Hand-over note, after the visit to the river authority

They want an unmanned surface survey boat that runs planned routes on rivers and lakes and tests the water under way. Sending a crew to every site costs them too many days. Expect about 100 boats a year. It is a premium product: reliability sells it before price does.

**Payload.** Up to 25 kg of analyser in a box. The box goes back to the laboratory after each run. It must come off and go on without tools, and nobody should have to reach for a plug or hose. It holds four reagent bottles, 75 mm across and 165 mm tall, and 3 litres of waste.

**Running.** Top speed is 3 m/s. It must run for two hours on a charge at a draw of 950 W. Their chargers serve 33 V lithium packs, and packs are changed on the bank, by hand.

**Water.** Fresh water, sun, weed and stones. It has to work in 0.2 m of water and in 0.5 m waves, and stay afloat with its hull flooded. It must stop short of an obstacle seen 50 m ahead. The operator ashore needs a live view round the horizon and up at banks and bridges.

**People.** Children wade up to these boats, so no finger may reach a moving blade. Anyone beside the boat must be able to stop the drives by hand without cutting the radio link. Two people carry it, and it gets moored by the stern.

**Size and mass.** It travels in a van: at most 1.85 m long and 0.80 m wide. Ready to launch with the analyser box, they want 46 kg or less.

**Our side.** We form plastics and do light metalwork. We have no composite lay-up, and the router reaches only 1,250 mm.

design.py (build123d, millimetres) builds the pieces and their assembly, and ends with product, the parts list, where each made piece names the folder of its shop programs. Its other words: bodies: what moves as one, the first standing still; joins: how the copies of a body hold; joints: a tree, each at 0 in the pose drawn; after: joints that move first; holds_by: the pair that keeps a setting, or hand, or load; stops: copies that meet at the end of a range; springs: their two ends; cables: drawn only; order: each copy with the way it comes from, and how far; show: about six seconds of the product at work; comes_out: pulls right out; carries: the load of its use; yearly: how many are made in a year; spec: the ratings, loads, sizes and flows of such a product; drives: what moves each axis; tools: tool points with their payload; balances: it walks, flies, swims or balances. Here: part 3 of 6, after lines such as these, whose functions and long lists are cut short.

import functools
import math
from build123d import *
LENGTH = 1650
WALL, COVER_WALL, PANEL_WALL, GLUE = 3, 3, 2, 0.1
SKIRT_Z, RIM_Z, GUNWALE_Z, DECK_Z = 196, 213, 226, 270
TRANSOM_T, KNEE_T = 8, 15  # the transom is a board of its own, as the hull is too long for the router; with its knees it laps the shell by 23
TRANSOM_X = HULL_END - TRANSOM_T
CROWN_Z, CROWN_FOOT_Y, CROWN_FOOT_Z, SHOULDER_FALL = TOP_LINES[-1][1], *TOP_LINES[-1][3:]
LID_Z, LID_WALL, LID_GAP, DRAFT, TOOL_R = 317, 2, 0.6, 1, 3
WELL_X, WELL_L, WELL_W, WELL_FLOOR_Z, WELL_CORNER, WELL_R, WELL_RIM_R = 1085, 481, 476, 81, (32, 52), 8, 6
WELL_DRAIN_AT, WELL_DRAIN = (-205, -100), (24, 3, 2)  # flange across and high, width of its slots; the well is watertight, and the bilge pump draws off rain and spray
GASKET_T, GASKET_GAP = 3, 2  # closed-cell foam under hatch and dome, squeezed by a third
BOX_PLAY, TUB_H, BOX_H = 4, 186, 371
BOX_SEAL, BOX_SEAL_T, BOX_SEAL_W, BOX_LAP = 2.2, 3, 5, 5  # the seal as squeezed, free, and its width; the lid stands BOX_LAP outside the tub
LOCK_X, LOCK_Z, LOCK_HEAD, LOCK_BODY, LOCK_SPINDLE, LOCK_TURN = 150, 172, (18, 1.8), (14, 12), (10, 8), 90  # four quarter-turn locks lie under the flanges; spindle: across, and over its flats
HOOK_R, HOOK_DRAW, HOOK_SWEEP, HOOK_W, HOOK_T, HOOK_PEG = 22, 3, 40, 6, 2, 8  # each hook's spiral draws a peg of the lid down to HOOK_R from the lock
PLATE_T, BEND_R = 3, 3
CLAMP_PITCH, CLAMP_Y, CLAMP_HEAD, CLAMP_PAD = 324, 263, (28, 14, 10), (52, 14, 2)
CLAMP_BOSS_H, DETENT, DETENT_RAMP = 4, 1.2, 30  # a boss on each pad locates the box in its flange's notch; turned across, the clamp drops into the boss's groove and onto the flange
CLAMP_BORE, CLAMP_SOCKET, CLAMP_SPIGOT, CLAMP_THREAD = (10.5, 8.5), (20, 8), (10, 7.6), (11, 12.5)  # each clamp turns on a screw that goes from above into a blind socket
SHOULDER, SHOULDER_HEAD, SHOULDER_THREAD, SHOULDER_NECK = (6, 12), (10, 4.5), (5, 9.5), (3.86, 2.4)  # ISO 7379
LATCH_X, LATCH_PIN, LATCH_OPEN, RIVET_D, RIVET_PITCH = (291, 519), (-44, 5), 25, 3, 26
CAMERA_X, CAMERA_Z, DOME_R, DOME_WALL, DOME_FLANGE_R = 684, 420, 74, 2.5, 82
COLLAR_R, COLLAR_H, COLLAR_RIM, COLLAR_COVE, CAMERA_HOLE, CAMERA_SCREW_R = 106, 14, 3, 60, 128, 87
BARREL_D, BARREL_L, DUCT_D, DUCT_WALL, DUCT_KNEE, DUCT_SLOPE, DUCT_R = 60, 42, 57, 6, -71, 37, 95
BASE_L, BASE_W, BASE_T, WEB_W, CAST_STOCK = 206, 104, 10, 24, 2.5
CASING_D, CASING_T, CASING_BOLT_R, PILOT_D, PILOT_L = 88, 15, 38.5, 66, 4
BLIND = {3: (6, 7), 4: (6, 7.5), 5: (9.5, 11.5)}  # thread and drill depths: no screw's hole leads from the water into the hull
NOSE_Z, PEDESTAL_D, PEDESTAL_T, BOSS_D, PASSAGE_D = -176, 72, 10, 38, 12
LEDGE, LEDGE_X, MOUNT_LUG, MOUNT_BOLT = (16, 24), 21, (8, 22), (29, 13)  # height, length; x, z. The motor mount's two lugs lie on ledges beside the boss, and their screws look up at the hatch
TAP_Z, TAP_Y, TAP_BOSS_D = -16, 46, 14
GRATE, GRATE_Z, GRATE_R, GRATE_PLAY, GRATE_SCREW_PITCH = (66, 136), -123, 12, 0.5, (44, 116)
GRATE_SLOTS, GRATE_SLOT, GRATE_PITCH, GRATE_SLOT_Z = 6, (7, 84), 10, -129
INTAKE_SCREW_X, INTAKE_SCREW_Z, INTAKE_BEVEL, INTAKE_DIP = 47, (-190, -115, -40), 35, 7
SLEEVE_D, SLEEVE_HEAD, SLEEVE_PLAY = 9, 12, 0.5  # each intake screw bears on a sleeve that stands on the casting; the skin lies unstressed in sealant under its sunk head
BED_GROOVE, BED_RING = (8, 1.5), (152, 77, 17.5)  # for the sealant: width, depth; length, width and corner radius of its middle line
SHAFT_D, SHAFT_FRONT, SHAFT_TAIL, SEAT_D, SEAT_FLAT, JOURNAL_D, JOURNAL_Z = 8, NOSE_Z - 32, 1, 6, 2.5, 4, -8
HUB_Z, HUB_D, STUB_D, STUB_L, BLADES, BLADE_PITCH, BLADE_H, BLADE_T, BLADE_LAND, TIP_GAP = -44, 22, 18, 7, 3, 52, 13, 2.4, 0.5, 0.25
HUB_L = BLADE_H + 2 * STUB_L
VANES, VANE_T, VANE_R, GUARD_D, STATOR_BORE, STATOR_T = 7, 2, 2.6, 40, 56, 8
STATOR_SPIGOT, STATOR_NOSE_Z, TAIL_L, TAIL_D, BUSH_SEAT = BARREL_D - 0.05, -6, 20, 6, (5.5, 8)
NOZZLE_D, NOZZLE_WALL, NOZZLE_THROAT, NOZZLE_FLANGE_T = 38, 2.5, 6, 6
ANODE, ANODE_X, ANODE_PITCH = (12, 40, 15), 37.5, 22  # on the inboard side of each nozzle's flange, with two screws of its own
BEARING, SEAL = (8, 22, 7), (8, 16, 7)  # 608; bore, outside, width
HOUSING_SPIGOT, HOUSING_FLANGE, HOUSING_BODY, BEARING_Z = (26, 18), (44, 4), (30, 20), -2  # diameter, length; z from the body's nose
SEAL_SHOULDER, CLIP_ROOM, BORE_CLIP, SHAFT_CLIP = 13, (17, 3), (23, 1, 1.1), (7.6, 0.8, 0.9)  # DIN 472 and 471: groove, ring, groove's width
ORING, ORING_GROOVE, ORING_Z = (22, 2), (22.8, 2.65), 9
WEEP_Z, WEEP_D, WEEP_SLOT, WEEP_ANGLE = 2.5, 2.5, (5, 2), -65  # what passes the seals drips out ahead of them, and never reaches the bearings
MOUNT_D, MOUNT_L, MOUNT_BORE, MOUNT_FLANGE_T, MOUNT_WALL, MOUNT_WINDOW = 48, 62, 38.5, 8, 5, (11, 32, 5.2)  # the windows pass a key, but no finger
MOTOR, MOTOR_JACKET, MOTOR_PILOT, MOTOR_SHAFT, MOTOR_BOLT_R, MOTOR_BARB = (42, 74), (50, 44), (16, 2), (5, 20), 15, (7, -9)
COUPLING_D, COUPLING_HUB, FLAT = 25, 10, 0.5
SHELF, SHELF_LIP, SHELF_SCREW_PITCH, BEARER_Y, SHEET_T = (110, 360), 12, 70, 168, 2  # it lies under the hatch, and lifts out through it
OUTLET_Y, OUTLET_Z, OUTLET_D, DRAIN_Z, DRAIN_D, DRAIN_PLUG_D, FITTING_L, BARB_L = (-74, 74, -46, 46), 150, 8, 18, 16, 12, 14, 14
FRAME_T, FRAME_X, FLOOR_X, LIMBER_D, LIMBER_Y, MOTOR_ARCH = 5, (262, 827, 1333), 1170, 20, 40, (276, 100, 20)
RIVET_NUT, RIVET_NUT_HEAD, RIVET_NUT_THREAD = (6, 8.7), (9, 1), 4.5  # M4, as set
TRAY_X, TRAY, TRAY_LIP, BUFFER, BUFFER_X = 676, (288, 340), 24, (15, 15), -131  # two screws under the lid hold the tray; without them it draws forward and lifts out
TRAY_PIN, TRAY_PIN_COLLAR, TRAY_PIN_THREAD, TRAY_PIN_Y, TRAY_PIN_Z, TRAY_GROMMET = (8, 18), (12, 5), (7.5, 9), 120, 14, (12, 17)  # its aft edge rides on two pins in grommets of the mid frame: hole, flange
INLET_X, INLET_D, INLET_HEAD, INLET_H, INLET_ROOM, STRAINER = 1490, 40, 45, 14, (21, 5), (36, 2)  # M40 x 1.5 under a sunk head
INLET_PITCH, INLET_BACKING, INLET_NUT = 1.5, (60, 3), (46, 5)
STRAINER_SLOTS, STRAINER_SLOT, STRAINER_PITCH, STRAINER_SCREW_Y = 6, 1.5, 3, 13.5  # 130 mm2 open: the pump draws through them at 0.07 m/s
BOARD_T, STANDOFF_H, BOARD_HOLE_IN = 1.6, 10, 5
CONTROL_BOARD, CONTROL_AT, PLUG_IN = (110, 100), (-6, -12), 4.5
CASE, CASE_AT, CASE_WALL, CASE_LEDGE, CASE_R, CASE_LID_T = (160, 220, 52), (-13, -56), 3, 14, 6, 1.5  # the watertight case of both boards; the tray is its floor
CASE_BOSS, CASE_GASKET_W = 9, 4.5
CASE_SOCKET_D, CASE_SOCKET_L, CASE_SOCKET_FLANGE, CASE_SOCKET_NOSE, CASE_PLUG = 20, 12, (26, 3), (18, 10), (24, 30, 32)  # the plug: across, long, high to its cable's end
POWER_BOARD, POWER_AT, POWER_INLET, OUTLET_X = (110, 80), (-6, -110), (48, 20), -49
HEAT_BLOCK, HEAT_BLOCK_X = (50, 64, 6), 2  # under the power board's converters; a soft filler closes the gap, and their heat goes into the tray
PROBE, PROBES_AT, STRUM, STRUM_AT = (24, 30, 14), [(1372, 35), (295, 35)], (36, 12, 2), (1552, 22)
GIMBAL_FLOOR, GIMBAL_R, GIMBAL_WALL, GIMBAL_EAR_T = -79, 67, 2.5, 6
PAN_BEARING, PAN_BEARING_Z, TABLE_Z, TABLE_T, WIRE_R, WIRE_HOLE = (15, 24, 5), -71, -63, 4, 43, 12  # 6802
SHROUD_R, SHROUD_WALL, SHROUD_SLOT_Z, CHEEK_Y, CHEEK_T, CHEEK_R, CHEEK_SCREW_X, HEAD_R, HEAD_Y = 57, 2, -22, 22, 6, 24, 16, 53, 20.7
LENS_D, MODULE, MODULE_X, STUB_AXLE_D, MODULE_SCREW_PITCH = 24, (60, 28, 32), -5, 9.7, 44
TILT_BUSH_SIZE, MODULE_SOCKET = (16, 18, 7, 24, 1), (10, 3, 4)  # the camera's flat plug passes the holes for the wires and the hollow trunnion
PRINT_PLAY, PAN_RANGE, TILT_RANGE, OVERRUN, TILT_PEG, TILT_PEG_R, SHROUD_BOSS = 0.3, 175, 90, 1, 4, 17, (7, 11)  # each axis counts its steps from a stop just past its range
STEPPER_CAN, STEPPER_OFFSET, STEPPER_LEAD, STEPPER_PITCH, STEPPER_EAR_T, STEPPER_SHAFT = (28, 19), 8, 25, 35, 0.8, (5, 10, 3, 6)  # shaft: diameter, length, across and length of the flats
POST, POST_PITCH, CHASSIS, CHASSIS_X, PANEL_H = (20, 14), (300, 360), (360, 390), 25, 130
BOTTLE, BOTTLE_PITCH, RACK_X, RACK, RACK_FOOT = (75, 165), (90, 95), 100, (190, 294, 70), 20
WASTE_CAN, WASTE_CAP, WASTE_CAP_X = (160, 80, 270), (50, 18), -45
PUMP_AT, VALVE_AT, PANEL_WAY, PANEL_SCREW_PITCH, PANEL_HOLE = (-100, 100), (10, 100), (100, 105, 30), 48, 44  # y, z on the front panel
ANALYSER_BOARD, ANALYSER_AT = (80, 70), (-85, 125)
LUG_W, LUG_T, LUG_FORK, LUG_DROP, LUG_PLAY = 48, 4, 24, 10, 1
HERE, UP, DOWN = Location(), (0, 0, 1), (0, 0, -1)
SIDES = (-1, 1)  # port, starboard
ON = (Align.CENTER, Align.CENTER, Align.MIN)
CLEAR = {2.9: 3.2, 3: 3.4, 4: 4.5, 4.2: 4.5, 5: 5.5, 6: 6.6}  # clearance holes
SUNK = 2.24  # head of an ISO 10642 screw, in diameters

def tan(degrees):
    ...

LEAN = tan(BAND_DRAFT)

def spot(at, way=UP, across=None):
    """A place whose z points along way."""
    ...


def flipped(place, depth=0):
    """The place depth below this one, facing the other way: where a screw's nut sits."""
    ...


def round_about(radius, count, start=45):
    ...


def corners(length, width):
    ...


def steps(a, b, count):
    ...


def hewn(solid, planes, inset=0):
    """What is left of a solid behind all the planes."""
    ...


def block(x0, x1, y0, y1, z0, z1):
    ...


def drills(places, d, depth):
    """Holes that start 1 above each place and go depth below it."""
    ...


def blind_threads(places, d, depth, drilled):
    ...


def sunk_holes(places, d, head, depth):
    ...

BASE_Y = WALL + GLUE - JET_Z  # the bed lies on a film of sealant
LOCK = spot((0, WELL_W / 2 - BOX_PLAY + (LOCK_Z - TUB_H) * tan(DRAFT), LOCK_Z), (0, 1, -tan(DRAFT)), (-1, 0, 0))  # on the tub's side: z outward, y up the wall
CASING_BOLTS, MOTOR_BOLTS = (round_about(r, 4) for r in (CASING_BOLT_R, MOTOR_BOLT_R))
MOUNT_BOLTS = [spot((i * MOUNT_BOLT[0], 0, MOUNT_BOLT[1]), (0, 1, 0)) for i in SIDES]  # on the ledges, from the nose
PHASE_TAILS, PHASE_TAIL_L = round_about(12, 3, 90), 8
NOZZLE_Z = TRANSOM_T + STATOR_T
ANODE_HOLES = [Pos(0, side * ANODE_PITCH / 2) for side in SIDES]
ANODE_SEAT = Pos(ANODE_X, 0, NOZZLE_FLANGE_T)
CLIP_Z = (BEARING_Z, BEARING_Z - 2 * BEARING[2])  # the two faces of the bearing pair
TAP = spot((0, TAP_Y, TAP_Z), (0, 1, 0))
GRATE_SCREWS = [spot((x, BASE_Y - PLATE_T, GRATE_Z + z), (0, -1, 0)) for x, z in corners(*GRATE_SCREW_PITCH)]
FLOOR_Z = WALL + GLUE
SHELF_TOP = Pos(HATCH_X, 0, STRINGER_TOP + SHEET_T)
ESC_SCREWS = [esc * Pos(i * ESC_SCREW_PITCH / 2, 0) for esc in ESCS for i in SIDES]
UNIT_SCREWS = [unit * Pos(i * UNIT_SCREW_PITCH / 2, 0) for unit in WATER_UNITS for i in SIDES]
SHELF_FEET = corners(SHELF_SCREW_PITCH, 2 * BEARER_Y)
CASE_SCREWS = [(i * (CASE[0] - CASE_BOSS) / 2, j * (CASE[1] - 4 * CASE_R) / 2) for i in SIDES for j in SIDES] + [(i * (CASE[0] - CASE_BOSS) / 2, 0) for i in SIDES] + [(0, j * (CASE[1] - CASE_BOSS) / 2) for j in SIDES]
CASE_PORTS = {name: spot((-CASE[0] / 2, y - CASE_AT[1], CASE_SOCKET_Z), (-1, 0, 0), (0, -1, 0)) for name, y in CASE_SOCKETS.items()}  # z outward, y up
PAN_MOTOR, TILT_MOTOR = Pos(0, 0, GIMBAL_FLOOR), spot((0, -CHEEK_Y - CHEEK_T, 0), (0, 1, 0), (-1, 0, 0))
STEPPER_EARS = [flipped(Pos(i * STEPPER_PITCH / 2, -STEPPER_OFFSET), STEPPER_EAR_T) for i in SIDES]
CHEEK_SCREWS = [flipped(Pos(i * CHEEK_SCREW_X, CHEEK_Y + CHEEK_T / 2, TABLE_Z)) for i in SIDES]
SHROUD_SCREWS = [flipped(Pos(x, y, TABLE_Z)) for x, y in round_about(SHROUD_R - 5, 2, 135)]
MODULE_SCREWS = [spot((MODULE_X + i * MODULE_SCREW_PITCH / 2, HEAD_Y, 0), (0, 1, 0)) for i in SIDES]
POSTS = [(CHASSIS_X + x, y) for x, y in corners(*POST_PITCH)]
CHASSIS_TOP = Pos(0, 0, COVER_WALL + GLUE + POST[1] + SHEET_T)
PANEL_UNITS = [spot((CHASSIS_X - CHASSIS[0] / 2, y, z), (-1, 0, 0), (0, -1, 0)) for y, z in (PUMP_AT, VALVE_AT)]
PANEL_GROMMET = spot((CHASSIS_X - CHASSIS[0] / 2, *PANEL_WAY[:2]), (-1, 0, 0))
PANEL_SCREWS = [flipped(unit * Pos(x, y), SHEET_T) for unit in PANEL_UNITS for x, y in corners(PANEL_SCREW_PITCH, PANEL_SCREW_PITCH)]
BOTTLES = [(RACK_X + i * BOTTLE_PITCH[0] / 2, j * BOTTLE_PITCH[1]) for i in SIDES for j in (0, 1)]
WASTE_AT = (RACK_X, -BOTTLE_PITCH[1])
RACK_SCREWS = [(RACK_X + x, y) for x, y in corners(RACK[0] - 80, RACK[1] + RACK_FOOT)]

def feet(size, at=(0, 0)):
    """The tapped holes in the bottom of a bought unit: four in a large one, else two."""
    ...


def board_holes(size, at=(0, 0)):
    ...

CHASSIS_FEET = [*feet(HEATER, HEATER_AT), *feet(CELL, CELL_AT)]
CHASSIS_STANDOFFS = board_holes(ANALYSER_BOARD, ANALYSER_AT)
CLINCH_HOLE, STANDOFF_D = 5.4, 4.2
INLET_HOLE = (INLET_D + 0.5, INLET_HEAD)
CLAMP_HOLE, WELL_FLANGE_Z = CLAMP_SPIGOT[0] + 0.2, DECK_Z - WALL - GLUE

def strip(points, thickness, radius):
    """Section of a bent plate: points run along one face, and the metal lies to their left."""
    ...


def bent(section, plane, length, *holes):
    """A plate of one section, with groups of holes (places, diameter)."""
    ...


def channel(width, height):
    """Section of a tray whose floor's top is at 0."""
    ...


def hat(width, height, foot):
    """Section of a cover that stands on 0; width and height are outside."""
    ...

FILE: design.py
def make_tray_pin():
    """Its cone finds the grommet as the tray is pushed aft."""
    (d, length), (collar, collar_l) = TRAY_PIN, TRAY_PIN_COLLAR
    with BuildPart() as pin:
        add(turned((0, 0), (collar, 0), (collar, collar_l), (d, collar_l), (d, length - 4), (d - 4, length), (0, length)))
        add(blind_threads([flipped(HERE)], 4, *TRAY_PIN_THREAD), mode=Mode.SUBTRACT)
    return pin.part


def make_heat_block():
    """Bonded to the tray with a thermally conductive epoxy."""
    with BuildPart() as bar:
        Box(*HEAT_BLOCK, align=ON)
    return bar.part


def make_gap_filler():
    """Laid on the heat block as a paste. It cures soft under the power board, and peels off with it."""
    length, width, height = HEAT_BLOCK
    with BuildPart() as filler:
        Box(length, width, BOARD_Z - height, align=ON)
    return filler.part


def case_plan(inset):
    with BuildSketch() as plan:
        RectangleRounded(CASE[0] - 2 * inset, CASE[1] - 2 * inset, max(CASE_R - inset, 3))
    return plan.sketch


def make_case_frame():
    """Bedded on the tray with sealant. The lid's screws pass through its bosses, outside the gasket, and draw the lid onto them."""
    ledge = CASE[2] - GASKET_GAP
    with BuildPart() as frame:
        extrude(case_plan(0), amount=ledge)
        extrude(case_plan(CASE_WALL), amount=ledge - CASE_WALL, mode=Mode.SUBTRACT)
        extrude(case_plan(CASE_LEDGE), amount=ledge, mode=Mode.SUBTRACT)
        with Locations(*CASE_SCREWS):
            Cylinder(CASE_BOSS / 2 - 0.1, CASE[2], align=ON)
            Hole(CLEAR[4] / 2)
        add(drills(CASE_PORTS.values(), CASE_SOCKET_D + PRINT_PLAY, CASE_WALL + 1), mode=Mode.SUBTRACT)
    return frame.part


def make_case_gasket():
    with BuildPart() as gasket:
        extrude(case_plan(CASE_LEDGE - CASE_GASKET_W), amount=GASKET_T)
        extrude(case_plan(CASE_LEDGE), amount=GASKET_T, mode=Mode.SUBTRACT)
    return gasket.part


def make_case_lid():
    with BuildPart() as lid:
        extrude(case_plan(-1), amount=CASE_LID_T)
        with Locations(*CASE_SCREWS):
            Hole(CLEAR[4] / 2)
    return lid.part


def make_controller_shelf():
    return bent(channel(SHELF[0], SHELF_LIP), Plane.XZ, SHELF[1], (SHELF_FEET, CLEAR[4]), ([SHELF_TOP.inverse() * screw for screw in (*ESC_SCREWS, *UNIT_SCREWS)], CLINCH_HOLE))


STRAINER_HOLES = [flipped(Pos(0, side * STRAINER_SCREW_Y, STRAINER[1])) for side in SIDES]


def make_sample_inlet():
    """Its sunk head lies flush in the bottom, bedded in sealant, and a nut inside draws it up. It takes the strainer, which two screws hold from outside, and a hose tail."""
    with BuildPart() as inlet:
        add(turned((0, 0), (INLET_HEAD, 0), (INLET_D, (INLET_HEAD - INLET_D) / 2), (INLET_D, INLET_H - 1), (INLET_D - 2, INLET_H), (0, INLET_H)))
        Cylinder(STRAINER[0] / 2, STRAINER[1], align=ON, mode=Mode.SUBTRACT)
        Cylinder(INLET_ROOM[0] / 2, INLET_ROOM[1], align=ON, mode=Mode.SUBTRACT)
        Cylinder(2.5, INLET_H, align=ON, mode=Mode.SUBTRACT)  # tapped M5
        add(blind_threads(STRAINER_HOLES, 3, *BLIND[3]), mode=Mode.SUBTRACT)
    return inlet.part


def make_inlet_backing():  # bonded inside the bottom, under the nut
    with BuildPart() as backing:
        with BuildSketch():
            Circle(INLET_BACKING[0] / 2)
            Circle(INLET_HOLE[0] / 2, mode=Mode.SUBTRACT)
        extrude(amount=INLET_BACKING[1])
    return backing.part


def make_strainer():
    with BuildPart() as strainer:
        with BuildSketch():
            Circle(STRAINER[0] / 2 - 0.25)
            for k in range(STRAINER_SLOTS):
                x = (k - (STRAINER_SLOTS - 1) / 2) * STRAINER_PITCH
                with Locations((x, 0)):
                    SlotOverall(round(2 * math.sqrt((INLET_ROOM[0] / 2 - 1.5) ** 2 - x**2)), STRAINER_SLOT, rotation=90, mode=Mode.SUBTRACT)
        extrude(amount=-STRAINER[1])
        with GridLocations(0, 2 * STRAINER_SCREW_Y, 1, 2):
            CounterSinkHole(CLEAR[3] / 2, SUNK * 1.5, counter_sink_angle=90)
    return strainer.part


def circuit_board(size):
    with BuildPart() as board:
        with BuildSketch():
            RectangleRounded(*size, 3)
            with Locations(*board_holes(size)):
                Circle(1.6, mode=Mode.SUBTRACT)
        extrude(amount=BOARD_T)
    return board.part

def make_controller_board():
    return circuit_board(CONTROL_BOARD)


def make_power_board():
    return circuit_board(POWER_BOARD)


def make_analyser_board():
    return circuit_board(ANALYSER_BOARD)


# ---------------------------------------------------------------- waterjet
def turned(*points):
    """A solid turned about z from (diameter, z) points."""
    with BuildPart() as part:
        with BuildSketch(Plane.XZ):
            Polygon(*[(d / 2, z) for d, z in points], align=None)
        revolve(axis=Axis.Z)
    return part.part


def rod(d, z0, z1):
    return Solid.make_cylinder(d / 2, z1 - z0, Plane.XY.offset(z0))


def duct(d, ahead=145, aft=40):
    """The water's way from under the bottom to behind the transom."""
    way = Vector(0, tan(DUCT_SLOPE), 1).normalized()
    knee = Vector(0, 0, DUCT_KNEE)
    with BuildPart() as tube:
        with BuildLine():
            FilletPolyline(knee - way * ahead, knee, (0, 0, aft), radius=DUCT_R)
        with BuildSketch(Plane(origin=knee - way * ahead, x_dir=(0, way.Z, -way.Y), z_dir=way)):
            Circle(d / 2)
        sweep()
    return tube.part


def ridge(at, way):
    """A face of the casting with draft to both sides of the parting, x = 0."""
    return [Plane(origin=at, z_dir=Vector(way) + (side * LEAN, 0, 0)) for side in SIDES]


@functools.cache
def jet_casting():
    """The jet body as the pattern has it: solid, with stock on the faces that are machined."""
    # A pattern maker would run R 3 fillets into its inside corners; they are left sharp
    stock, half = CAST_STOCK, BASE_W / 2
    bottom, aft = ridge((0, BASE_Y - stock - 1, 0), (0, -1, 0)), ridge((0, 0, stock + 1), UP)
    nose, ledge = ridge((0, 0, NOSE_Z - stock), DOWN), ridge((0, stock, 0), (0, 1, 0))
    front_corners = [Plane(origin=(side * half, 0, 10 - BASE_L), z_dir=(side, 0, -1)) for side in SIDES]
    with BuildPart() as body:
        add(hewn(duct(DUCT_D + 2 * DUCT_WALL), [*ridge((0, BASE_Y + 1, 0), (0, -1, 0)), *ridge((0, 0, PILOT_L + stock), UP)]))
        add(hewn(block(-half, half, -60, 0, -BASE_L - 5, 10), [*bottom, *aft, *ridge((0, BASE_Y + BASE_T + 1, 0), (0, 1, 0)), *ridge((0, 0, -BASE_L), DOWN), *front_corners]))
        add(hewn(rod(CASING_D, -2 * CASING_T, 10), [*aft, *ridge((0, 0, -CASING_T - 1), DOWN)]))
        add(hewn(rod(PEDESTAL_D, NOSE_Z - 10, NOSE_Z + 20), [*nose, *ledge, *ridge((0, 0, NOSE_Z + PEDESTAL_T), UP)]))
        add(hewn(rod(PEDESTAL_D, NOSE_Z + 1, NOSE_Z + 40), [*ledge, *ridge((0, -LEDGE[0] - 1, 0), (0, -1, 0)), *ridge((0, 0, NOSE_Z + LEDGE[1]), UP)]))
        add(hewn(rod(BOSS_D, NOSE_Z - 10, DUCT_KNEE - 20), nose))
        add(block(-WEB_W / 2, WEB_W / 2, BASE_Y + 1, -BOSS_D / 4, NOSE_Z + 1, -2))  # keel under boss and duct
        with BuildSketch(Plane(TAP).offset(stock / 2)):
            Circle(TAP_BOSS_D / 2)
        extrude(amount=DUCT_D / 2 - TAP_Y)
    return body.part


INTAKE_HOLES = [spot((i * INTAKE_SCREW_X, BASE_Y, z), (0, -1, 0)) for i in SIDES for z in INTAKE_SCREW_Z]
GRATE_HOLES = [screw * Pos(0, 0, -PLATE_T) for screw in GRATE_SCREWS]


WEEP_HOLES = [spot((x, y, WEEP_Z), (x, y, 0)) for x, y in round_about(HOUSING_SPIGOT[0] / 2, 4)]


def weep_slot():
    """Runs down the body's nose from the housing's seat, and is covered by the motor mount."""
    with BuildSketch() as slot:
        SlotCenterPoint((0, 0), (PEDESTAL_D / 2 + 1 - WEEP_SLOT[0] / 2, 0), WEEP_SLOT[0])
        Rectangle(PEDESTAL_D, PEDESTAL_D, align=(Align.MAX, Align.CENTER), mode=Mode.SUBTRACT)
    return slot.sketch.rotate(Axis.Z, WEEP_ANGLE)


def make_jet_body():
    with BuildPart() as body:
        add(jet_casting())
        add(duct(DUCT_D), mode=Mode.SUBTRACT)
        add(block(-BASE_W, BASE_W, -100, BASE_Y, -2 * BASE_L, 20), mode=Mode.SUBTRACT)  # the bed
        with BuildSketch(Plane(origin=(0, BASE_Y, GRATE_Z), x_dir=UP, z_dir=(0, 1, 0))):
            for grown, mode in ((BED_GROOVE[0], Mode.ADD), (-BED_GROOVE[0], Mode.SUBTRACT)):
                RectangleRounded(BED_RING[0] + grown, BED_RING[1] + grown, BED_RING[2] + grown / 2, mode=mode)
        extrude(amount=BED_GROOVE[1], mode=Mode.SUBTRACT)
        add(turned((0, PILOT_L), (PILOT_D, PILOT_L), (PILOT_D, 0), (3 * BASE_W, 0), (3 * BASE_W, 20), (0, 20)), mode=Mode.SUBTRACT)  # flange and pilot
        add(rod(BARREL_D, PILOT_L - BARREL_L, 20), mode=Mode.SUBTRACT)
        add(rod(PEDESTAL_D + 2, -BASE_L - 5, NOSE_Z), mode=Mode.SUBTRACT)  # the nose, and the motor mount's way to it
        spigot, depth = HOUSING_SPIGOT[0], HOUSING_SPIGOT[1] + 0.5
        add(turned((0, NOSE_Z), (spigot + 2, NOSE_Z), (spigot, NOSE_Z + 1), (spigot, NOSE_Z + depth), (PASSAGE_D, NOSE_Z + depth), (PASSAGE_D, DUCT_KNEE - 25), (0, DUCT_KNEE - 25)), mode=Mode.SUBTRACT)
        extrude(Pos(0, 0, NOSE_Z) * weep_slot(), amount=WEEP_SLOT[1], dir=UP, mode=Mode.SUBTRACT)
        add(drills([TAP * Pos(0, 0, 3)], TAP_BOSS_D + 2, 3) + drills([TAP], 5, 7) + drills([TAP], 4.2, TAP_Y - DUCT_D / 2 + 2), mode=Mode.SUBTRACT)
        add([block(*sorted((side * LEDGE_X, side * BASE_W)), 0, 2 * CAST_STOCK, NOSE_Z - 5, NOSE_Z + LEDGE[1] + 5) for side in SIDES], mode=Mode.SUBTRACT)  # the ledges, level with the shaft
        for d, holes in ((5, [Pos(x, y) for x, y in CASING_BOLTS] + [Pos(0, 0, NOSE_Z) * bolt for bolt in MOUNT_BOLTS]), (4, INTAKE_HOLES), (3, GRATE_HOLES)):
            add(blind_threads(holes, d, *BLIND[d]), mode=Mode.SUBTRACT)
    return body.part


def make_intake_sleeve():
    return turned((SUNK * 4, 0), (SLEEVE_HEAD, 0), (SLEEVE_D, (SLEEVE_D - SLEEVE_HEAD) / 2), (SLEEVE_D, -FLOOR_Z), (CLEAR[4], -FLOOR_Z), (CLEAR[4], (CLEAR[4] - SUNK * 4) / 2))


def make_grate():
    with BuildPart() as grate:
        with BuildSketch():
            RectangleRounded(*GRATE, GRATE_R)
            with Locations((0, GRATE_SLOT_Z - GRATE_Z)), GridLocations(GRATE_PITCH, 0, GRATE_SLOTS, 1):
                SlotOverall(*GRATE_SLOT[::-1], rotation=90, mode=Mode.SUBTRACT)
        extrude(amount=-PLATE_T)
        with Locations(*corners(*GRATE_SCREW_PITCH)):
            CounterSinkHole(CLEAR[3] / 2, SUNK * 1.5, counter_sink_angle=90)
    return grate.part


SHAFT_GROOVES = (NOSE_Z + CLIP_Z[0], NOSE_Z + CLIP_Z[1] - SHAFT_CLIP[2])  # the forward flank of each


def make_jet_shaft():
    journal = JOURNAL_D - 0.04
    with BuildPart() as shaft:
        add(turned((0, SHAFT_FRONT), (SHAFT_D - 1, SHAFT_FRONT), (SHAFT_D, SHAFT_FRONT + 0.5), (SHAFT_D, HUB_Z - 0.6), (SHAFT_D - 0.5, HUB_Z), (SEAT_D, HUB_Z), (SEAT_D, JOURNAL_Z - 0.6), (SEAT_D - 1.2, JOURNAL_Z),
                   (journal, JOURNAL_Z), (journal, SHAFT_TAIL - 0.5), (journal - 1, SHAFT_TAIL), (0, SHAFT_TAIL)))
        add([rod(SHAFT_D + 1, z, z + SHAFT_CLIP[2]).cut(rod(SHAFT_CLIP[0], z - 1, z + 2)) for z in SHAFT_GROOVES], mode=Mode.SUBTRACT)
        add(block(-5, 5, SEAT_FLAT, 5, HUB_Z, SHAFT_TAIL), mode=Mode.SUBTRACT)  # drives the impeller
        add(block(-5, 5, SHAFT_D / 2 - FLAT, 5, SHAFT_FRONT - 1, SHAFT_FRONT + COUPLING_HUB), mode=Mode.SUBTRACT)  # for the coupling's set screw
    return shaft.part


def sector(r0, r1, a0, a1):
    with BuildSketch() as sketch:
        with BuildLine():
            inner, outer = (CenterArc((0, 0), r, a0, a1 - a0) for r in (r0, r1))
            for t in (0, 1):
                Line(inner @ t, outer @ t)
        make_face()
    return sketch.sketch.face()


def impeller_bore():
    with BuildSketch() as bore:
        Circle(SEAT_D / 2 + 0.03)
        with Locations((0, SEAT_FLAT + 0.03)):
            Rectangle(SEAT_D, 2, align=(Align.CENTER, Align.MIN), mode=Mode.SUBTRACT)
    return bore.sketch


def make_impeller():
    """Three right-handed helical blades, about the middle of the hub."""
    rate, tip = 360 / BLADE_PITCH, BARREL_D / 2 - TIP_GAP
    span = (BLADE_H + BLADE_T - 2 * BLADE_LAND) * rate
    root = sector(HUB_D / 2 - 1, tip, -(BLADE_H + BLADE_T) / 2 * rate, (BLADE_T - BLADE_H) / 2 * rate)
    blade = Solid.extrude_linear_with_rotation(Pos(0, 0, -BLADE_H / 2) * root, (0, 0, 0), (0, 0, BLADE_H), BLADE_H * rate)
    blade = hewn(blade, [Plane(origin=(0, 0, 0), z_dir=Vector(0, side, 0).rotate(Axis.Z, side * span / 2)) for side in SIDES])
    with BuildPart() as impeller:
        half = [(STUB_D - 1, HUB_L / 2), (STUB_D, HUB_L / 2 - 0.5), (STUB_D, BLADE_H / 2), (HUB_D, BLADE_H / 2)]
        add(turned((0, HUB_L / 2), *half, *[(d, -z) for d, z in half[::-1]], (0, -HUB_L / 2)))
        with PolarLocations(0, BLADES):
            add(blade)
        extrude(impeller_bore(), amount=HUB_L, both=True, mode=Mode.SUBTRACT)
    return impeller.part


def vane_windows():
    """The two ways between two vanes; the ring that parts them keeps fingers from the impeller."""
    with BuildSketch() as windows:
        add([sector(HUB_D / 2 + 0.2, (GUARD_D - VANE_T) / 2, 0, 360 / VANES), sector((GUARD_D + VANE_T) / 2, STATOR_BORE / 2, 0, 360 / VANES)])
        for angle in (0, 360 / VANES):
            Rectangle(2 * BARREL_D, VANE_T, rotation=angle, mode=Mode.SUBTRACT)
        fillet(windows.vertices(), VANE_R)
    return windows.sketch


def make_jet_stator():
    """Its spigot reaches into the barrel, which keeps the tail bush on the impeller's axis. Its shoulder bears on the body's pilot, so the nozzle's screws clamp only metal."""
    with BuildPart() as stator:
        add(turned((0, STATOR_NOSE_Z), (HUB_D - 4, STATOR_NOSE_Z), (HUB_D, STATOR_NOSE_Z + 2), (HUB_D, 0), (STATOR_SPIGOT - 1, 0), (STATOR_SPIGOT, 0.5), (STATOR_SPIGOT, PILOT_L), (PILOT_D, PILOT_L), (PILOT_D, TRANSOM_T), (CASING_D, TRANSOM_T),
                   (CASING_D, NOZZLE_Z), (HUB_D, NOZZLE_Z), (TAIL_D, NOZZLE_Z + TAIL_L), (0, NOZZLE_Z + TAIL_L)))
        with BuildSketch():
            with PolarLocations(0, VANES):
                add(vane_windows())
            with Locations(*CASING_BOLTS):
                Circle(CLEAR[5] / 2)
        extrude(amount=NOZZLE_Z + 1, dir=UP, mode=Mode.SUBTRACT)
        add(rod(BUSH_SEAT[0], STATOR_NOSE_Z, STATOR_NOSE_Z + BUSH_SEAT[1]).fuse(rod(BUSH_SEAT[0] - 0.2, STATOR_NOSE_Z, STATOR_NOSE_Z + BUSH_SEAT[1] + 2)), mode=Mode.SUBTRACT)
    return stator.part


NOZZLE_L = LENGTH - TRANSOM_X - NOZZLE_Z


def make_nozzle():
    throat, outer = NOZZLE_L - NOZZLE_THROAT, NOZZLE_D + 2 * NOZZLE_WALL
    with BuildPart() as nozzle:
        add(turned((STATOR_BORE, 0), (CASING_D, 0), (CASING_D, NOZZLE_FLANGE_T), (STATOR_BORE + 2 * NOZZLE_WALL, NOZZLE_FLANGE_T), (outer, throat), (outer, NOZZLE_L), (NOZZLE_D, NOZZLE_L), (NOZZLE_D, throat),
                   (STATOR_BORE, NOZZLE_FLANGE_T)))
        add(drills([Pos(x, y, NOZZLE_FLANGE_T) for x, y in CASING_BOLTS], CLEAR[5], NOZZLE_FLANGE_T + 1), mode=Mode.SUBTRACT)
        add(drills([ANODE_SEAT * hole for hole in ANODE_HOLES], 4, NOZZLE_FLANGE_T + 1), mode=Mode.SUBTRACT)  # tapped M4
    return nozzle.part


def make_anode():
    """Its screws bond it to the jet, and hold nothing else."""
    with BuildPart() as anode:
        Box(*ANODE, align=ON)
        with Locations(*ANODE_HOLES):
            Hole(CLEAR[4] / 2)
    return anode.part


def make_bearing_housing():
    """Two 608 bearings ahead, two lip seals aft, packed with grease between them; z = 0 lies on the body's nose."""
    (spigot, tip), (flange, flange_t), (body, body_l) = HOUSING_SPIGOT, HOUSING_FLANGE, HOUSING_BODY
    spigot, flange, seat, room = spigot - 0.05, flange - 0.05, tip - 2 * SEAL[2], BEARING_Z + CLIP_ROOM[1]
    with BuildPart() as housing:
        add(turned((spigot - 2, tip), (spigot, tip - 1), (spigot, 0), (flange, 0), (flange, 0.5 - flange_t), (flange - 1, -flange_t), (body, -flange_t), (body, -body_l), (BEARING[1] + 1, -body_l), (BEARING[1], 0.5 - body_l),
                   (BEARING[1], BEARING_Z), (CLIP_ROOM[0], BEARING_Z), (CLIP_ROOM[0], room), (SEAL_SHOULDER, room), (SEAL_SHOULDER, seat), (SEAL[1], seat), (SEAL[1], tip - 1), (SEAL[1] + 0.7, tip)))
        add(rod(BORE_CLIP[0], CLIP_Z[1] - BORE_CLIP[2], CLIP_Z[1]), mode=Mode.SUBTRACT)
        add([ring(ORING_GROOVE[0], flange, z - ORING_GROOVE[1] / 2, z + ORING_GROOVE[1] / 2) for z in (ORING_Z, WEEP_Z)], mode=Mode.SUBTRACT)  # for the O-ring, and for what weeps
        add(drills(WEEP_HOLES, WEEP_D, (spigot - SEAL_SHOULDER) / 2 + 1), mode=Mode.SUBTRACT)
    return housing.part


MOUNT_WINDOW_Z = -MOUNT_L / 2 - 3


def make_motor_mount():
    """Centres on the bearing housing's flange and shuts it in; its lugs are screwed down on the body's ledges."""
    (flange, flange_t), (lug_t, lug_l) = HOUSING_FLANGE, MOUNT_LUG
    with BuildPart() as mount:
        add(turned((flange + 1, lug_l), (PEDESTAL_D, lug_l), (PEDESTAL_D, -MOUNT_FLANGE_T), (MOUNT_D, -MOUNT_FLANGE_T), (MOUNT_D, -MOUNT_L), (MOTOR_PILOT[0], -MOUNT_L), (MOTOR_PILOT[0], MOUNT_WALL - MOUNT_L),
                   (MOUNT_BORE, MOUNT_WALL - MOUNT_L), (MOUNT_BORE, -flange_t), (flange, -flange_t), (flange, -0.5), (flange + 1, 0)))
        add([block(-PEDESTAL_D, PEDESTAL_D, *y, 0, lug_l) for y in ((-PEDESTAL_D, 0), (lug_t, PEDESTAL_D))], mode=Mode.SUBTRACT)
        add(drills([bolt * Pos(0, 0, lug_t) for bolt in MOUNT_BOLTS], CLEAR[5], lug_t + 1) + drills([flipped(Pos(x, y, -MOUNT_L)) for x, y in MOTOR_BOLTS], CLEAR[4], MOUNT_WALL + 1), mode=Mode.SUBTRACT)
        with BuildSketch(Plane.XZ):
            with Locations((0, MOUNT_WINDOW_Z)):
                RectangleRounded(*MOUNT_WINDOW)
        extrude(amount=MOUNT_D, both=True, mode=Mode.SUBTRACT)
    return mount.part


# ---------------------------------------------------------------- camera gimbal
PILOT = 2.2  # for 2.9 tapping screws
PAN_STOP = (180 - PAN_RANGE - OVERRUN) / 2  # half the angle of the cup's rib, and of the turntable's lug


def double_d(d, across, z0, z1):
    return rod(d, z0, z1) & block(-d, d, -across / 2, across / 2, z0, z1)


def stepper_socket():
    """The shaft is set into it with epoxy, so that its flats drive without play."""
    d, length, across, flats = STEPPER_SHAFT
    return double_d(d + 2 * GLUE, across + 2 * GLUE, length - flats - 1, length + 0.5)


def make_gimbal_cup():
    top, floor = CROWN_Z - WALL - CAMERA_Z, GIMBAL_FLOOR + GIMBAL_WALL
    with BuildPart() as cup:
        add(rod(2 * GIMBAL_R, GIMBAL_FLOOR, top))
        with BuildSketch(Plane.XY.offset(top)):
            for angle in (45, -45):
                SlotCenterToCenter(2 * CAMERA_SCREW_R, 18, rotation=angle)
            with Locations(*round_about(CAMERA_SCREW_R, 4)):
                Circle(CLEAR[2.9] / 2, mode=Mode.SUBTRACT)
        extrude(amount=-GIMBAL_EAR_T)
        add(rod(2 * (GIMBAL_R - GIMBAL_WALL), floor, top), mode=Mode.SUBTRACT)
        outer, rim = PAN_BEARING[1] + PRINT_PLAY + GLUE, PAN_BEARING_Z + PAN_BEARING[2]
        add(turned((outer + 6, floor), (outer + 6, rim), (outer + 0.6, rim), (outer, rim - 0.3), (outer, PAN_BEARING_Z), (outer - 3, PAN_BEARING_Z), (outer - 3, floor)))
        extrude(Pos(0, 0, floor) * sector(SHROUD_R + 2, GIMBAL_R - 1, -PAN_STOP, PAN_STOP), amount=TABLE_Z + TABLE_T - floor, dir=UP)
        for ear in STEPPER_EARS:
            add(Pos(ear.position.X, ear.position.Y) * rod(7, floor, floor + 7.5))
        add(drills([PAN_MOTOR * ear for ear in STEPPER_EARS], PILOT, 12) + drills([flipped(PAN_MOTOR)], 9.6, 4) + drills([flipped(PAN_MOTOR * Pos(0, -WIRE_R))], WIRE_HOLE, 4), mode=Mode.SUBTRACT)
    return cup.part


def cheek(y):
    with BuildPart() as plate:
        with BuildSketch(Plane.XZ.offset(-y)):
            Circle(CHEEK_R)
            Rectangle(2 * CHEEK_R, -TABLE_Z - TABLE_T, align=(Align.CENTER, Align.MAX))
        extrude(amount=CHEEK_T, dir=(0, 1, 0))
    return plate.part


def make_turntable():
    """With the cheek that carries the tilt motor."""
    top, bore, hub = TABLE_Z + TABLE_T, PAN_BEARING[0] - PRINT_PLAY - GLUE, GIMBAL_FLOOR + STEPPER_SHAFT[1] - STEPPER_SHAFT[3]
    rim, seat, spigot = 2 * SHROUD_R, PAN_BEARING_Z + PAN_BEARING[2], 2 * (SHROUD_R - SHROUD_WALL - PRINT_PLAY)
    with BuildPart() as table:
        add(turned((0, hub), (bore - 1, hub), (bore, hub + 0.5), (bore, seat), (bore + 2.5, seat), (bore + 2.5, TABLE_Z), (rim, TABLE_Z), (rim, top - 2), (spigot, top - 2), (spigot, top), (0, top)))
        add(cheek(-CHEEK_Y - CHEEK_T))
        extrude(Pos(0, 0, TABLE_Z) * sector(SHROUD_R - 1, SHROUD_R + 6, 180 - PAN_STOP, 180 + PAN_STOP), amount=TABLE_T - 2, dir=UP)
        add(PAN_MOTOR * stepper_socket(), mode=Mode.SUBTRACT)
        add(drills([TILT_MOTOR * ear for ear in STEPPER_EARS], PILOT, CHEEK_T + 2) + drills([flipped(TILT_MOTOR)], STUB_AXLE_D + 1, CHEEK_T + 1), mode=Mode.SUBTRACT)
        add(drills(CHEEK_SCREWS + SHROUD_SCREWS, CLEAR[2.9], TABLE_T + 1) + drills([Pos(0, WIRE_R, top)], WIRE_HOLE, TABLE_T + 1), mode=Mode.SUBTRACT)
    return table.part


TILT_BUSH = spot((0, CHEEK_Y, 0), (0, -1, 0))


def make_gimbal_cheek():
    with BuildPart() as plate:
        add(cheek(CHEEK_Y))
        add(drills([TILT_BUSH], TILT_BUSH_SIZE[1], CHEEK_T + 1) + drills(CHEEK_SCREWS, PILOT, 15), mode=Mode.SUBTRACT)
        with BuildSketch(Plane.XZ.offset(-CHEEK_Y)):
            SlotArc(Edge.make_circle(TILT_PEG_R, start_angle=270 - TILT_RANGE, end_angle=270), TILT_PEG + 2 * PRINT_PLAY)
        extrude(amount=CHEEK_T, dir=(0, 1, 0), mode=Mode.SUBTRACT)
    return plate.part


def make_camera_head():
    side, axle = MODULE[1] / 2, spot((0, 0, 0), (0, 1, 0))
    with BuildPart() as head:
        Sphere(HEAD_R, rotation=(90, 0, 0))
        Box(2 * HEAD_R, 2 * HEAD_Y, 2 * HEAD_R, mode=Mode.INTERSECT)
        add(axle * rod(STUB_AXLE_D, STEPPER_SHAFT[1] - STEPPER_SHAFT[3] - CHEEK_Y - CHEEK_T, 0))
        add(axle * rod(TILT_BUSH_SIZE[0] - PRINT_PLAY, 0, CHEEK_Y + CHEEK_T + 1))
        add(spot((0, HEAD_Y - 1, -TILT_PEG_R), (0, 1, 0)) * rod(TILT_PEG, 0, CHEEK_T))
        add((axle * Solid.make_sphere(HEAD_R - GIMBAL_WALL)) & block(-HEAD_R, HEAD_R, -side - 0.4, side, -HEAD_R, HEAD_R), mode=Mode.SUBTRACT)
        add(block(0, HEAD_R, -side - 0.4, side, -MODULE[2] / 2 - 1, MODULE[2] / 2 + 1), mode=Mode.SUBTRACT)  # the module's way in
        add(drills([spot((-HEAD_R, 0, 0), (-1, 0, 0))], LENS_D, 10) + [TILT_MOTOR * stepper_socket(), axle * rod(WIRE_HOLE, 0, 2 * CHEEK_Y)], mode=Mode.SUBTRACT)
        add(sunk_holes(MODULE_SCREWS, CLEAR[3], SUNK * 3, 8), mode=Mode.SUBTRACT)
    return head.part


def make_gimbal_shroud():
    foot, inner = TABLE_Z + TABLE_T - 2, SHROUD_R - SHROUD_WALL
    with BuildPart() as shroud:
        with BuildSketch(Plane.XZ):
            with BuildLine():
                for r in (SHROUD_R, inner):
                    CenterArc((0, 0), r, 0, 90)
                Line((0, SHROUD_R), (0, inner))
                Polyline((SHROUD_R, 0), (SHROUD_R, foot), (inner, foot), (inner, 0))
            make_face()
        revolve(axis=Axis.Z)
        add(block(-GIMBAL_R, GIMBAL_R, -CHEEK_Y, CHEEK_Y, SHROUD_SLOT_Z, GIMBAL_R), mode=Mode.SUBTRACT)
        add([screw * rod(SHROUD_BOSS[0], -TABLE_T - SHROUD_BOSS[1], -TABLE_T) for screw in SHROUD_SCREWS])
        add(drills(SHROUD_SCREWS, PILOT, TABLE_T + SHROUD_BOSS[1] + 1), mode=Mode.SUBTRACT)
    return shroud.part


# ---------------------------------------------------------------- analyser
def make_chassis_post():
    with BuildPart() as post:
        Cylinder(POST[0] / 2, POST[1], align=ON)
        chamfer(post.edges().sort_by(Axis.Z)[-1], 0.5)
        Cylinder(2, 3 * POST[1], mode=Mode.SUBTRACT)  # tapped M4
    return post.part


def make_chassis():
    front, back, below = CHASSIS_X - CHASSIS[0] / 2, CHASSIS_X + CHASSIS[0] / 2, CHASSIS_TOP.inverse()
    return bent(strip([(front, PANEL_H), (front, -SHEET_T), (back, -SHEET_T)], SHEET_T, SHEET_T), Plane.XZ, CHASSIS[1], ([*POSTS, *CHASSIS_FEET, *(below * screw for screw in PANEL_SCREWS)], CLEAR[4]),
                (CHASSIS_STANDOFFS, STANDOFF_D), (RACK_SCREWS, CLINCH_HOLE), ([below * unit for unit in PANEL_UNITS], PANEL_HOLE), ([PANEL_GROMMET], PANEL_WAY[2]))


def make_bottle_rack():
    with BuildPart() as rack:
        add(bent(hat(*RACK[1:], RACK_FOOT), Plane.YZ, RACK[0], ([(x - RACK_X, y, RACK[2]) for x, y in BOTTLES], BOTTLE[0] + 1), ([(x - RACK_X, y, SHEET_T) for x, y in RACK_SCREWS], CLEAR[4])))
        with BuildSketch(Plane.XY.offset(RACK[2])):
            with Locations((0, WASTE_AT[1])):
                RectangleRounded(WASTE_CAN[0] + 1, WASTE_CAN[1] + 1, 12)
        extrude(amount=-SHEET_T, mode=Mode.SUBTRACT)
    return rack.part


def make_lid_lug():
    """Bonded inside the box's lid. Its fork reaches down inside the tub, astride a lock, whose hook takes its peg."""
    rim, wall = TUB_H + COVER_WALL + BOX_SEAL, WELL_W / 2 - BOX_PLAY - GLUE
    tub, lid = wall - COVER_WALL - LUG_PLAY, lambda z: wall + BOX_LAP - COVER_WALL - (z - TUB_H) * tan(DRAFT)
    low, high, back = TUB_H - LUG_DROP, rim + 30, tub - LUG_T
    with BuildPart() as lug:
        with BuildSketch(Plane.YZ):
            Polygon((back, low), (tub - 2, low), (tub, low + 4), (tub, rim + 1), (lid(rim + 1), rim + 1), (lid(high), high), (lid(high) - 3, high), (back, rim + 10), align=None)
        extrude(amount=LUG_W / 2, both=True)
        add(drills([LOCK], LUG_FORK, 3 * LUG_T), mode=Mode.SUBTRACT)
        add(LOCK * Pos(0, HOOK_R) * rod(HOOK_PEG, HOOK_Z - 3 * HOOK_T, -COVER_WALL - LUG_PLAY - 1))
    return lug.part


HOOK_Z = -LOCK_BODY[1] - 0.5  # of the spindle's shoulder


def make_lock_hook():
    """Shut, about the lock's axis. The inside of its beak is a spiral of 13 degrees that ends in a round dwell, so that the seal's push cannot turn it."""
    peg, (d, flats) = HOOK_PEG / 2, (size + 0.2 for size in LOCK_SPINDLE)
    inner, outer, dwell = HOOK_R + peg, HOOK_R + peg + HOOK_DRAW + HOOK_W, 12

    def polar(radius, angle):
        return round_about(radius, 1, 90 + angle)[0]

    with BuildSketch() as eye:
        Circle(d / 2)
        Rectangle(flats, 2 * d, mode=Mode.INTERSECT)
    with BuildPart() as hook:
        with BuildSketch() as plan:
            with BuildLine():
                ThreePointArc(polar(inner, -dwell), polar(inner, 0), polar(inner, dwell))
                ThreePointArc(polar(inner, dwell), polar(inner + HOOK_DRAW / 2, (dwell + HOOK_SWEEP) / 2), polar(inner + HOOK_DRAW, HOOK_SWEEP))
                Line(polar(inner + HOOK_DRAW, HOOK_SWEEP), polar(outer, HOOK_SWEEP))
                ThreePointArc(polar(outer, HOOK_SWEEP), polar(outer, 0), (peg + 2 * HOOK_W, math.sqrt(outer**2 - (peg + 2 * HOOK_W) ** 2)))
                Polyline((peg + 2 * HOOK_W, math.sqrt(outer**2 - (peg + 2 * HOOK_W) ** 2)), (peg + 2 * HOOK_W, -9), (-9, -9), (-9, 9), (peg, 9), (peg, HOOK_R), polar(inner, -dwell))
            make_face()
            fillet([v for v in plan.vertices() if v.Y < 10], 4)
            add(eye.sketch, mode=Mode.SUBTRACT)
        extrude(amount=-HOOK_T)
    return hook.part


# ---------------------------------------------------------------- standard parts
def hexagon(flats, z0, z1):
    with BuildPart() as prism:
        with BuildSketch(Plane.XY.offset(z0)):
            RegularPolygon(flats / 2, 6, major_radius=False)
        extrude(amount=z1 - z0)
    return prism.part


def shank(d, length):
    return [(0, -length), (0.76 * d, -length), (d, 0.12 * d - length)]


@functools.cache
def cap_screw(d, length):  # ISO 4762
    head, key = {4: (7, 3), 5: (8.5, 4)}[d]
    return turned(*shank(d, length), (d, 0), (head, 0), (head, d - 0.4), (head - 0.8, d), (0, d)) - hexagon(key, d / 2, d)


@functools.cache
def button_screw(d, length):  # ISO 7380
    head, key, high = {3: 5.7, 4: 7.6, 5: 9.5, 6: 10.5}[d], {3: 2, 4: 2.5, 5: 3, 6: 4}[d], 0.55 * d
    with BuildPart() as screw:
        with BuildSketch(Plane.XZ):
            with BuildLine():
                Polyline((0.65 * key, high), (0, high), *[(w / 2, z) for w, z in shank(d, length)], (d / 2, 0), (head / 2, 0), (head / 2, 0.1 * d))
                RadiusArc((head / 2, 0.1 * d), (0.65 * key, high), -d)
            make_face()
        revolve(axis=Axis.Z)
        add(hexagon(key, 0.2 * d, high), mode=Mode.SUBTRACT)
    return screw.part


@functools.cache
def sunk_screw(d, length):  # ISO 10642
    return turned(*shank(d, length), (d, (1 - SUNK) * d / 2), (SUNK * d, 0), (0, 0)) - hexagon({3: 2, 4: 2.5}[d], -0.4 * d, 0)


@functools.cache
def tapping_screw(d, length):
    head, high = {2.9: (5.5, 2.4), 4.2: (8, 3.5)}[d]
    body = turned((0, -length), (0.2 * d, -length), (d, 0.8 * d - length), (d, 0), (head, 0), (head, 0.58 * high), (0.65 * head, high), (0, high))
    return body - [Rot(0, 0, angle) * block(-0.45 * d, 0.45 * d, -0.1 * d, 0.1 * d, high / 3, high) for angle in (0, 90)]


def make_set_screw():  # ISO 4026 M4 x 8
    return turned(*shank(4, 8), (4, 0), (0, 0)) - hexagon(2, -2.5, 0)


@functools.cache
def nut(d, flats, height):
    bevel = min(0.06 * flats, 0.46 * height)
    return hexagon(flats, 0, height) & turned((d, 0), (flats, 0), (1.16 * flats, bevel), (1.16 * flats, height - bevel), (flats, height), (d, height))


@functools.cache
def lock_nut(d):
    flats, height = {4: (7, 5), 5: (8, 6.2), 6: (10, 7)}[d]
    return nut(d, flats, 0.74 * height) + turned((d, 0.7 * height), (0.94 * flats, 0.7 * height), (0.94 * flats, 0.85 * height), (0.8 * flats, height), (d, height))


def ring(bore, outside, z0, z1):
    return turned((bore, z0), (outside, z0), (outside, z1), (bore, z1))


WASHERS = {4: (4.3, 9, 0.8), 6: (6.4, 12, 1.6)}  # ISO 7089
CLAMP_Z, CLAMP_SOCKET_Z = DECK_Z + CLAMP_PAD[2] + CLAMP_BOSS_H, WELL_FLANGE_Z - WALL
CLAMP_SPRING_Z = CLAMP_Z + CLAMP_HEAD[2] - CLAMP_BORE[1]
CLAMP_SPRING = (0.9, 9, 2.5, 11, round(CLAMP_SOCKET_Z + CLAMP_SPIGOT[1] + SHOULDER[1] - CLAMP_SPRING_Z, 1))  # wire, outside, active coils, free and fitted length


def washer(d):
    bore, outside, thickness = WASHERS[d]
    return ring(bore, outside, 0, thickness)


def make_clamp_spring():  # 22 N on the boss, 17 N on the flange
    wire, outside, _, _, fitted = CLAMP_SPRING
    return ring(outside - 2 * wire, outside, 0, fitted)


def make_clamp_screw():  # ISO 7379 6 x 12, M5; z = 0 is the shoulder's end
    (d, length), (head, high), (screw, screw_l), (neck, neck_l) = SHOULDER, SHOULDER_HEAD, SHOULDER_THREAD, SHOULDER_NECK
    top = length + high
    return turned(*shank(screw, screw_l), (screw, -neck_l), (neck, -neck_l), (neck, 0), (d, 0), (d, length), (head, length), (head, top - 0.4), (head - 0.8, top), (0, top)) - hexagon(3, top - 2.4, top)


def make_clinch_nut():  # M4
    return turned((4, -0.9), (CLINCH_HOLE, -0.9), (CLINCH_HOLE, 0), (7.9, 0), (7.9, 2), (4, 2))


def make_rivet_nut():  # M4; the collar that setting raises behind the wall is left off
    (body, length), (head, high), neck = RIVET_NUT, RIVET_NUT_HEAD, RIVET_NUT_THREAD - RIVET_NUT[1]
    return turned((4, -length), (body - 0.8, -length), (body, 0.4 - length), (body, 0), (head, 0), (head, high), (4.7, high), (4.7, neck), (4, neck))


def make_standoff():  # M3
    return ring(3, STANDOFF_D, 0, STANDOFF_H)


def rivet(grip):
    head = [(0, 1.8), (2.6, 1.45), (4.4, 0.75), (5.3, 0), (RIVET_D, 0)]
    return turned(*head, *[(d, -grip - z) for d, z in head[::-1]])


def inner_ring(size, shoulder):
    return ring(size[0], shoulder, 0, size[2])

def outer_ring(size, shoulder):
    _, outside, width = size
    return turned((shoulder + 0.1, 0), (outside - 0.6, 0), (outside, 0.3), (outside, width - 0.3), (outside - 0.6, width), (shoulder + 0.1, width))


def flanged_bush(bore, outside, length, flange, thickness):
    return turned((bore, thickness), (flange, thickness), (flange, 0), (outside, 0), (outside, thickness - length + 0.5), (outside - 0.6, thickness - length), (bore, thickness - length))


def make_lip_seal():
    """Its lip looks aft, to the water."""
    bore, outside, width = SEAL
    return turned((bore + 2, 0), (outside - 0.6, 0), (outside, 0.7), (outside, width - 0.7), (outside - 0.6, width), (outside - 2, width), (outside - 2, 2), (bore + 3, 2), (bore + 4, 4), (bore + 4, 6), (bore + 2.4, 6.5), (bore, 5))


def make_o_ring():
    with BuildPart() as o_ring:
        Torus(sum(ORING) / 2, ORING[1] / 2)
    return o_ring.part


def make_shaft_circlip():  # DIN 471 8 x 0.8
    inner = SHAFT_CLIP[0] / 2
    with BuildPart() as clip:
        with BuildSketch():
            with Locations((0, 0.3)):
                Circle(inner + 1.2)
            Rectangle(6.6, inner + 2.4, align=(Align.CENTER, Align.MAX))
            Circle(inner, mode=Mode.SUBTRACT)
            Rectangle(1.8, 2 * inner, align=(Align.CENTER, Align.MAX), mode=Mode.SUBTRACT)
            with Locations((-2.1, -inner - 1.3), (2.1, -inner - 1.3)):
                Circle(0.6, mode=Mode.SUBTRACT)
        extrude(amount=SHAFT_CLIP[1])
    return clip.part


def make_bore_circlip():  # DIN 472 22 x 1
    outer = BORE_CLIP[0] / 2
    with BuildPart() as clip:
        with BuildSketch():
            Circle(outer)
            with Locations((0, -0.5)):
                Circle(outer - 2, mode=Mode.SUBTRACT)
            with Locations((0, 2 - outer)):
                Rectangle(13, 5)
            Circle(outer, mode=Mode.INTERSECT)
            Rectangle(5.1, outer + 1, align=(Align.CENTER, Align.MAX), mode=Mode.SUBTRACT)
            with Locations((-4.3, 3 - outer), (4.3, 3 - outer)):
                Circle(0.9, mode=Mode.SUBTRACT)
        extrude(amount=BORE_CLIP[1])
    return clip.part


def tail(length=BARB_L):
    """A hose tail for a bore of 4."""
    teeth = [point for z in steps(0.2 * length, length, 3)[:-1] for point in ((4, z), (4.8, z))]
    return turned((2.5, -3), (4, -3), *teeth, (3.8, length), (2.5, length))


def make_hose_tail():  # M5
    return hexagon(8, 0, 4) + turned(*shank(5, 4.5), (5, -0.8), (4, -0.8), (4, 1), (0, 1)) + Pos(0, 0, 4) * tail() - rod(2.5, -5, 20)


def make_buffer():  # 15 x 15, M4 stud and tapped hole
    d, height = BUFFER
    return turned(*shank(4, 10), (4, 0), (d, 0), (d, height), (4, height), (4, height - 4), (0, height - 4))


def grommet(hole, panel, bore, flange, lip):
    """Its thin lip closes round what passes."""
    return turned((lip, 1.5), (lip, 2), (flange - 2, 2), (flange, 0), (hole, 0), (hole, -panel), (flange, -panel), (flange - 2, -panel - 2), (bore, -panel - 2), (bore, 1))


def make_tray_grommet():  # z = 0 lies under its flange, against which the pin's collar bears
    (d, flange), bore = TRAY_GROMMET, TRAY_PIN[0]
    return turned((bore, 2), (flange, 2), (flange, 0), (d, 0), (d, -FRAME_T - 2), (bore, -FRAME_T - 2))


def make_drain_socket():
    return turned((DRAIN_PLUG_D, -FITTING_L), (DRAIN_D, -FITTING_L), (DRAIN_D, 0), (24, 0), (24, 2), (DRAIN_PLUG_D, 2))


def make_drain_plug():  # M12 x 1.5, on the socket's flange
    return turned(*shank(DRAIN_PLUG_D, FITTING_L), (DRAIN_PLUG_D, 0), (20, 0), (20, 3), (0, 3)) + block(-8, 8, -1.5, 1.5, 2, 11)


def make_outlet():
    return turned((0, -FITTING_L), (OUTLET_D, -FITTING_L), (OUTLET_D, 0), (14, 0), (14, 1), (12, 2), (0, 2)) + flipped(HERE, FITTING_L) * tail() - rod(2.5, -2 * FITTING_L, 3)


def make_well_drain():
    """Its slots are the strainer."""
    flange, height, slot = WELL_DRAIN
    body = turned((0, -FITTING_L), (OUTLET_D, -FITTING_L), (OUTLET_D, 0), (flange, 0), (flange, height - 1), (flange - 2, height), (0, height)) + flipped(HERE, FITTING_L) * tail()
    return body - rod(2.5, -2 * FITTING_L, height - 1) - [Rot(0, 0, angle) * block(-flange, flange, -slot / 2, slot / 2, 0.6, height - 1) for angle in (0, 60, 120)]


def make_lock_body():  # M14 x 1; z = 0 lies under its head
    (head, high), (d, length), bore = LOCK_HEAD, LOCK_BODY, LOCK_SPINDLE[0] + 0.1
    return turned((bore, -length), (d, -length), (d, 0), (head, 0), (head, high - 1), (head - 2, high), (bore, high))


def make_lock_spindle():
    """The hook sits on its two flats, behind a circlip."""
    (d, flats), top, (groove, _, groove_w), seat = LOCK_SPINDLE, LOCK_HEAD[1], SHAFT_CLIP, HOOK_Z - HOOK_T
    end = seat - groove_w
    spindle = turned((0, top), (d, top), (d, seat), (groove, seat), (groove, end), (flats, end), (flats, end - 1), (flats - 1, end - 1.5), (0, end - 1.5))
    return spindle - [block(-0.8, 0.8, -d, d, top - 1.5, top), *(block(*sorted((side * flats / 2, side * d)), -d, d, seat, HOOK_Z) for side in SIDES)]


def make_case_socket():  # M20 x 1.5; z = 0 lies under its flange
    (flange, flange_t), (nose, nose_l) = CASE_SOCKET_FLANGE, CASE_SOCKET_NOSE
    return turned((0, -CASE_SOCKET_L), (CASE_SOCKET_D, -CASE_SOCKET_L), (CASE_SOCKET_D, 0), (flange, 0), (flange, flange_t), (nose, flange_t), (nose, flange_t + nose_l), (0, flange_t + nose_l))


def make_case_plug():
    """Angled: its ring screws onto the socket's nose, and its harness leaves upward."""
    (d, length, height), (nose, nose_l) = CASE_PLUG, CASE_SOCKET_NOSE
    return turned((nose, 0), (d, 0), (d, nose_l + 2), (nose, nose_l + 2), (nose, length), (0, length), (0, nose_l + 1), (nose, nose_l + 1)) + spot((0, 0, length - nose / 2), (0, 1, 0)) * rod(nose - 2, 0, height)


def make_strum():
    """The bilge pump's foot, open all round just over the bottom."""
    d, height, slot = STRUM
    return rod(d, 0, height) + Pos(0, 0, height) * tail() - rod(2.5, 0, height) - [Rot(0, 0, angle) * block(-d, d, -3, 3, 0, slot) for angle in (0, 60, 120)]


# ---------------------------------------------------------------- bought units
def case(size, radius=3, holes=None):
    """A plain housing with tapped M4 holes in its bottom."""
    with BuildPart() as unit:
        Box(*size, align=ON)
        fillet(unit.edges().filter_by(Axis.Z), radius)
        chamfer(unit.edges().group_by(Axis.Z)[-1], 1)
        add(drills([flipped(Pos(x, y)) for x, y in (feet(size) if holes is None else holes)], 4, 8), mode=Mode.SUBTRACT)
    return unit.part


def make_motor_stator():
    """Water-jacketed inrunner; z = 0 is its face."""
    (can, length), (jacket, jacket_l), (pilot, pilot_l) = MOTOR, MOTOR_JACKET, MOTOR_PILOT
    shaft = MOTOR_SHAFT[0] + 0.06
    with BuildPart() as motor:
        add(turned((shaft, pilot_l), (pilot - 0.05, pilot_l), (pilot - 0.05, 0), (can, 0), (can, -3), (jacket, -3), (jacket, -3 - jacket_l), (can, -3 - jacket_l), (can, 1 - length), (can - 2, -length), (0, -length),
                   (0, 3 - length), (shaft, 3 - length), (shaft, 11 - length), (21, 11 - length), (21, -11), (shaft, -11)))
        add([spot((i * MOTOR_BARB[0], jacket / 2 - 1, MOTOR_BARB[1]), (0, 1, 0)) * tail() for i in SIDES])
        add([Pos(x, y) * rod(5, -length - PHASE_TAIL_L, 1 - length) for x, y in PHASE_TAILS])
        add(drills([Pos(x, y) for x, y in MOTOR_BOLTS], 4, 7), mode=Mode.SUBTRACT)
    return motor.part


def make_motor_rotor():
    (shaft, tip), length = MOTOR_SHAFT, MOTOR[1]
    return turned((0, tip), (shaft, tip), (shaft, -12), (20, -12), (20, 12 - length), (shaft, 12 - length), (shaft, 4 - length), (0, 4 - length)) - block(-3, 3, shaft / 2 - FLAT, 3, tip - COUPLING_HUB, tip)


def coupling_hub(bore):
    """z = 0 is the face that carries the two jaws."""
    with BuildPart() as hub:
        add(ring(bore, COUPLING_D, -COUPLING_HUB, 0))
        for middle in (45, 225):
            extrude(sector(6, COUPLING_D / 2, middle - 30, middle + 30), amount=COUPLING_HUB - 1, dir=UP)
        add(drills([spot((0, COUPLING_D / 2, -COUPLING_HUB / 2), (0, 1, 0))], 4, COUPLING_D / 2), mode=Mode.SUBTRACT)
    return hub.part


def make_coupling_spider():
    with BuildPart() as spider:
        add(ring(6, COUPLING_D - 0.4, 0, COUPLING_HUB))
        for middle in range(45, 360, 90):
            extrude(sector(5.8, COUPLING_D, middle - 29.5, middle + 29.5), amount=COUPLING_HUB, dir=UP, mode=Mode.SUBTRACT)
    return spider.part
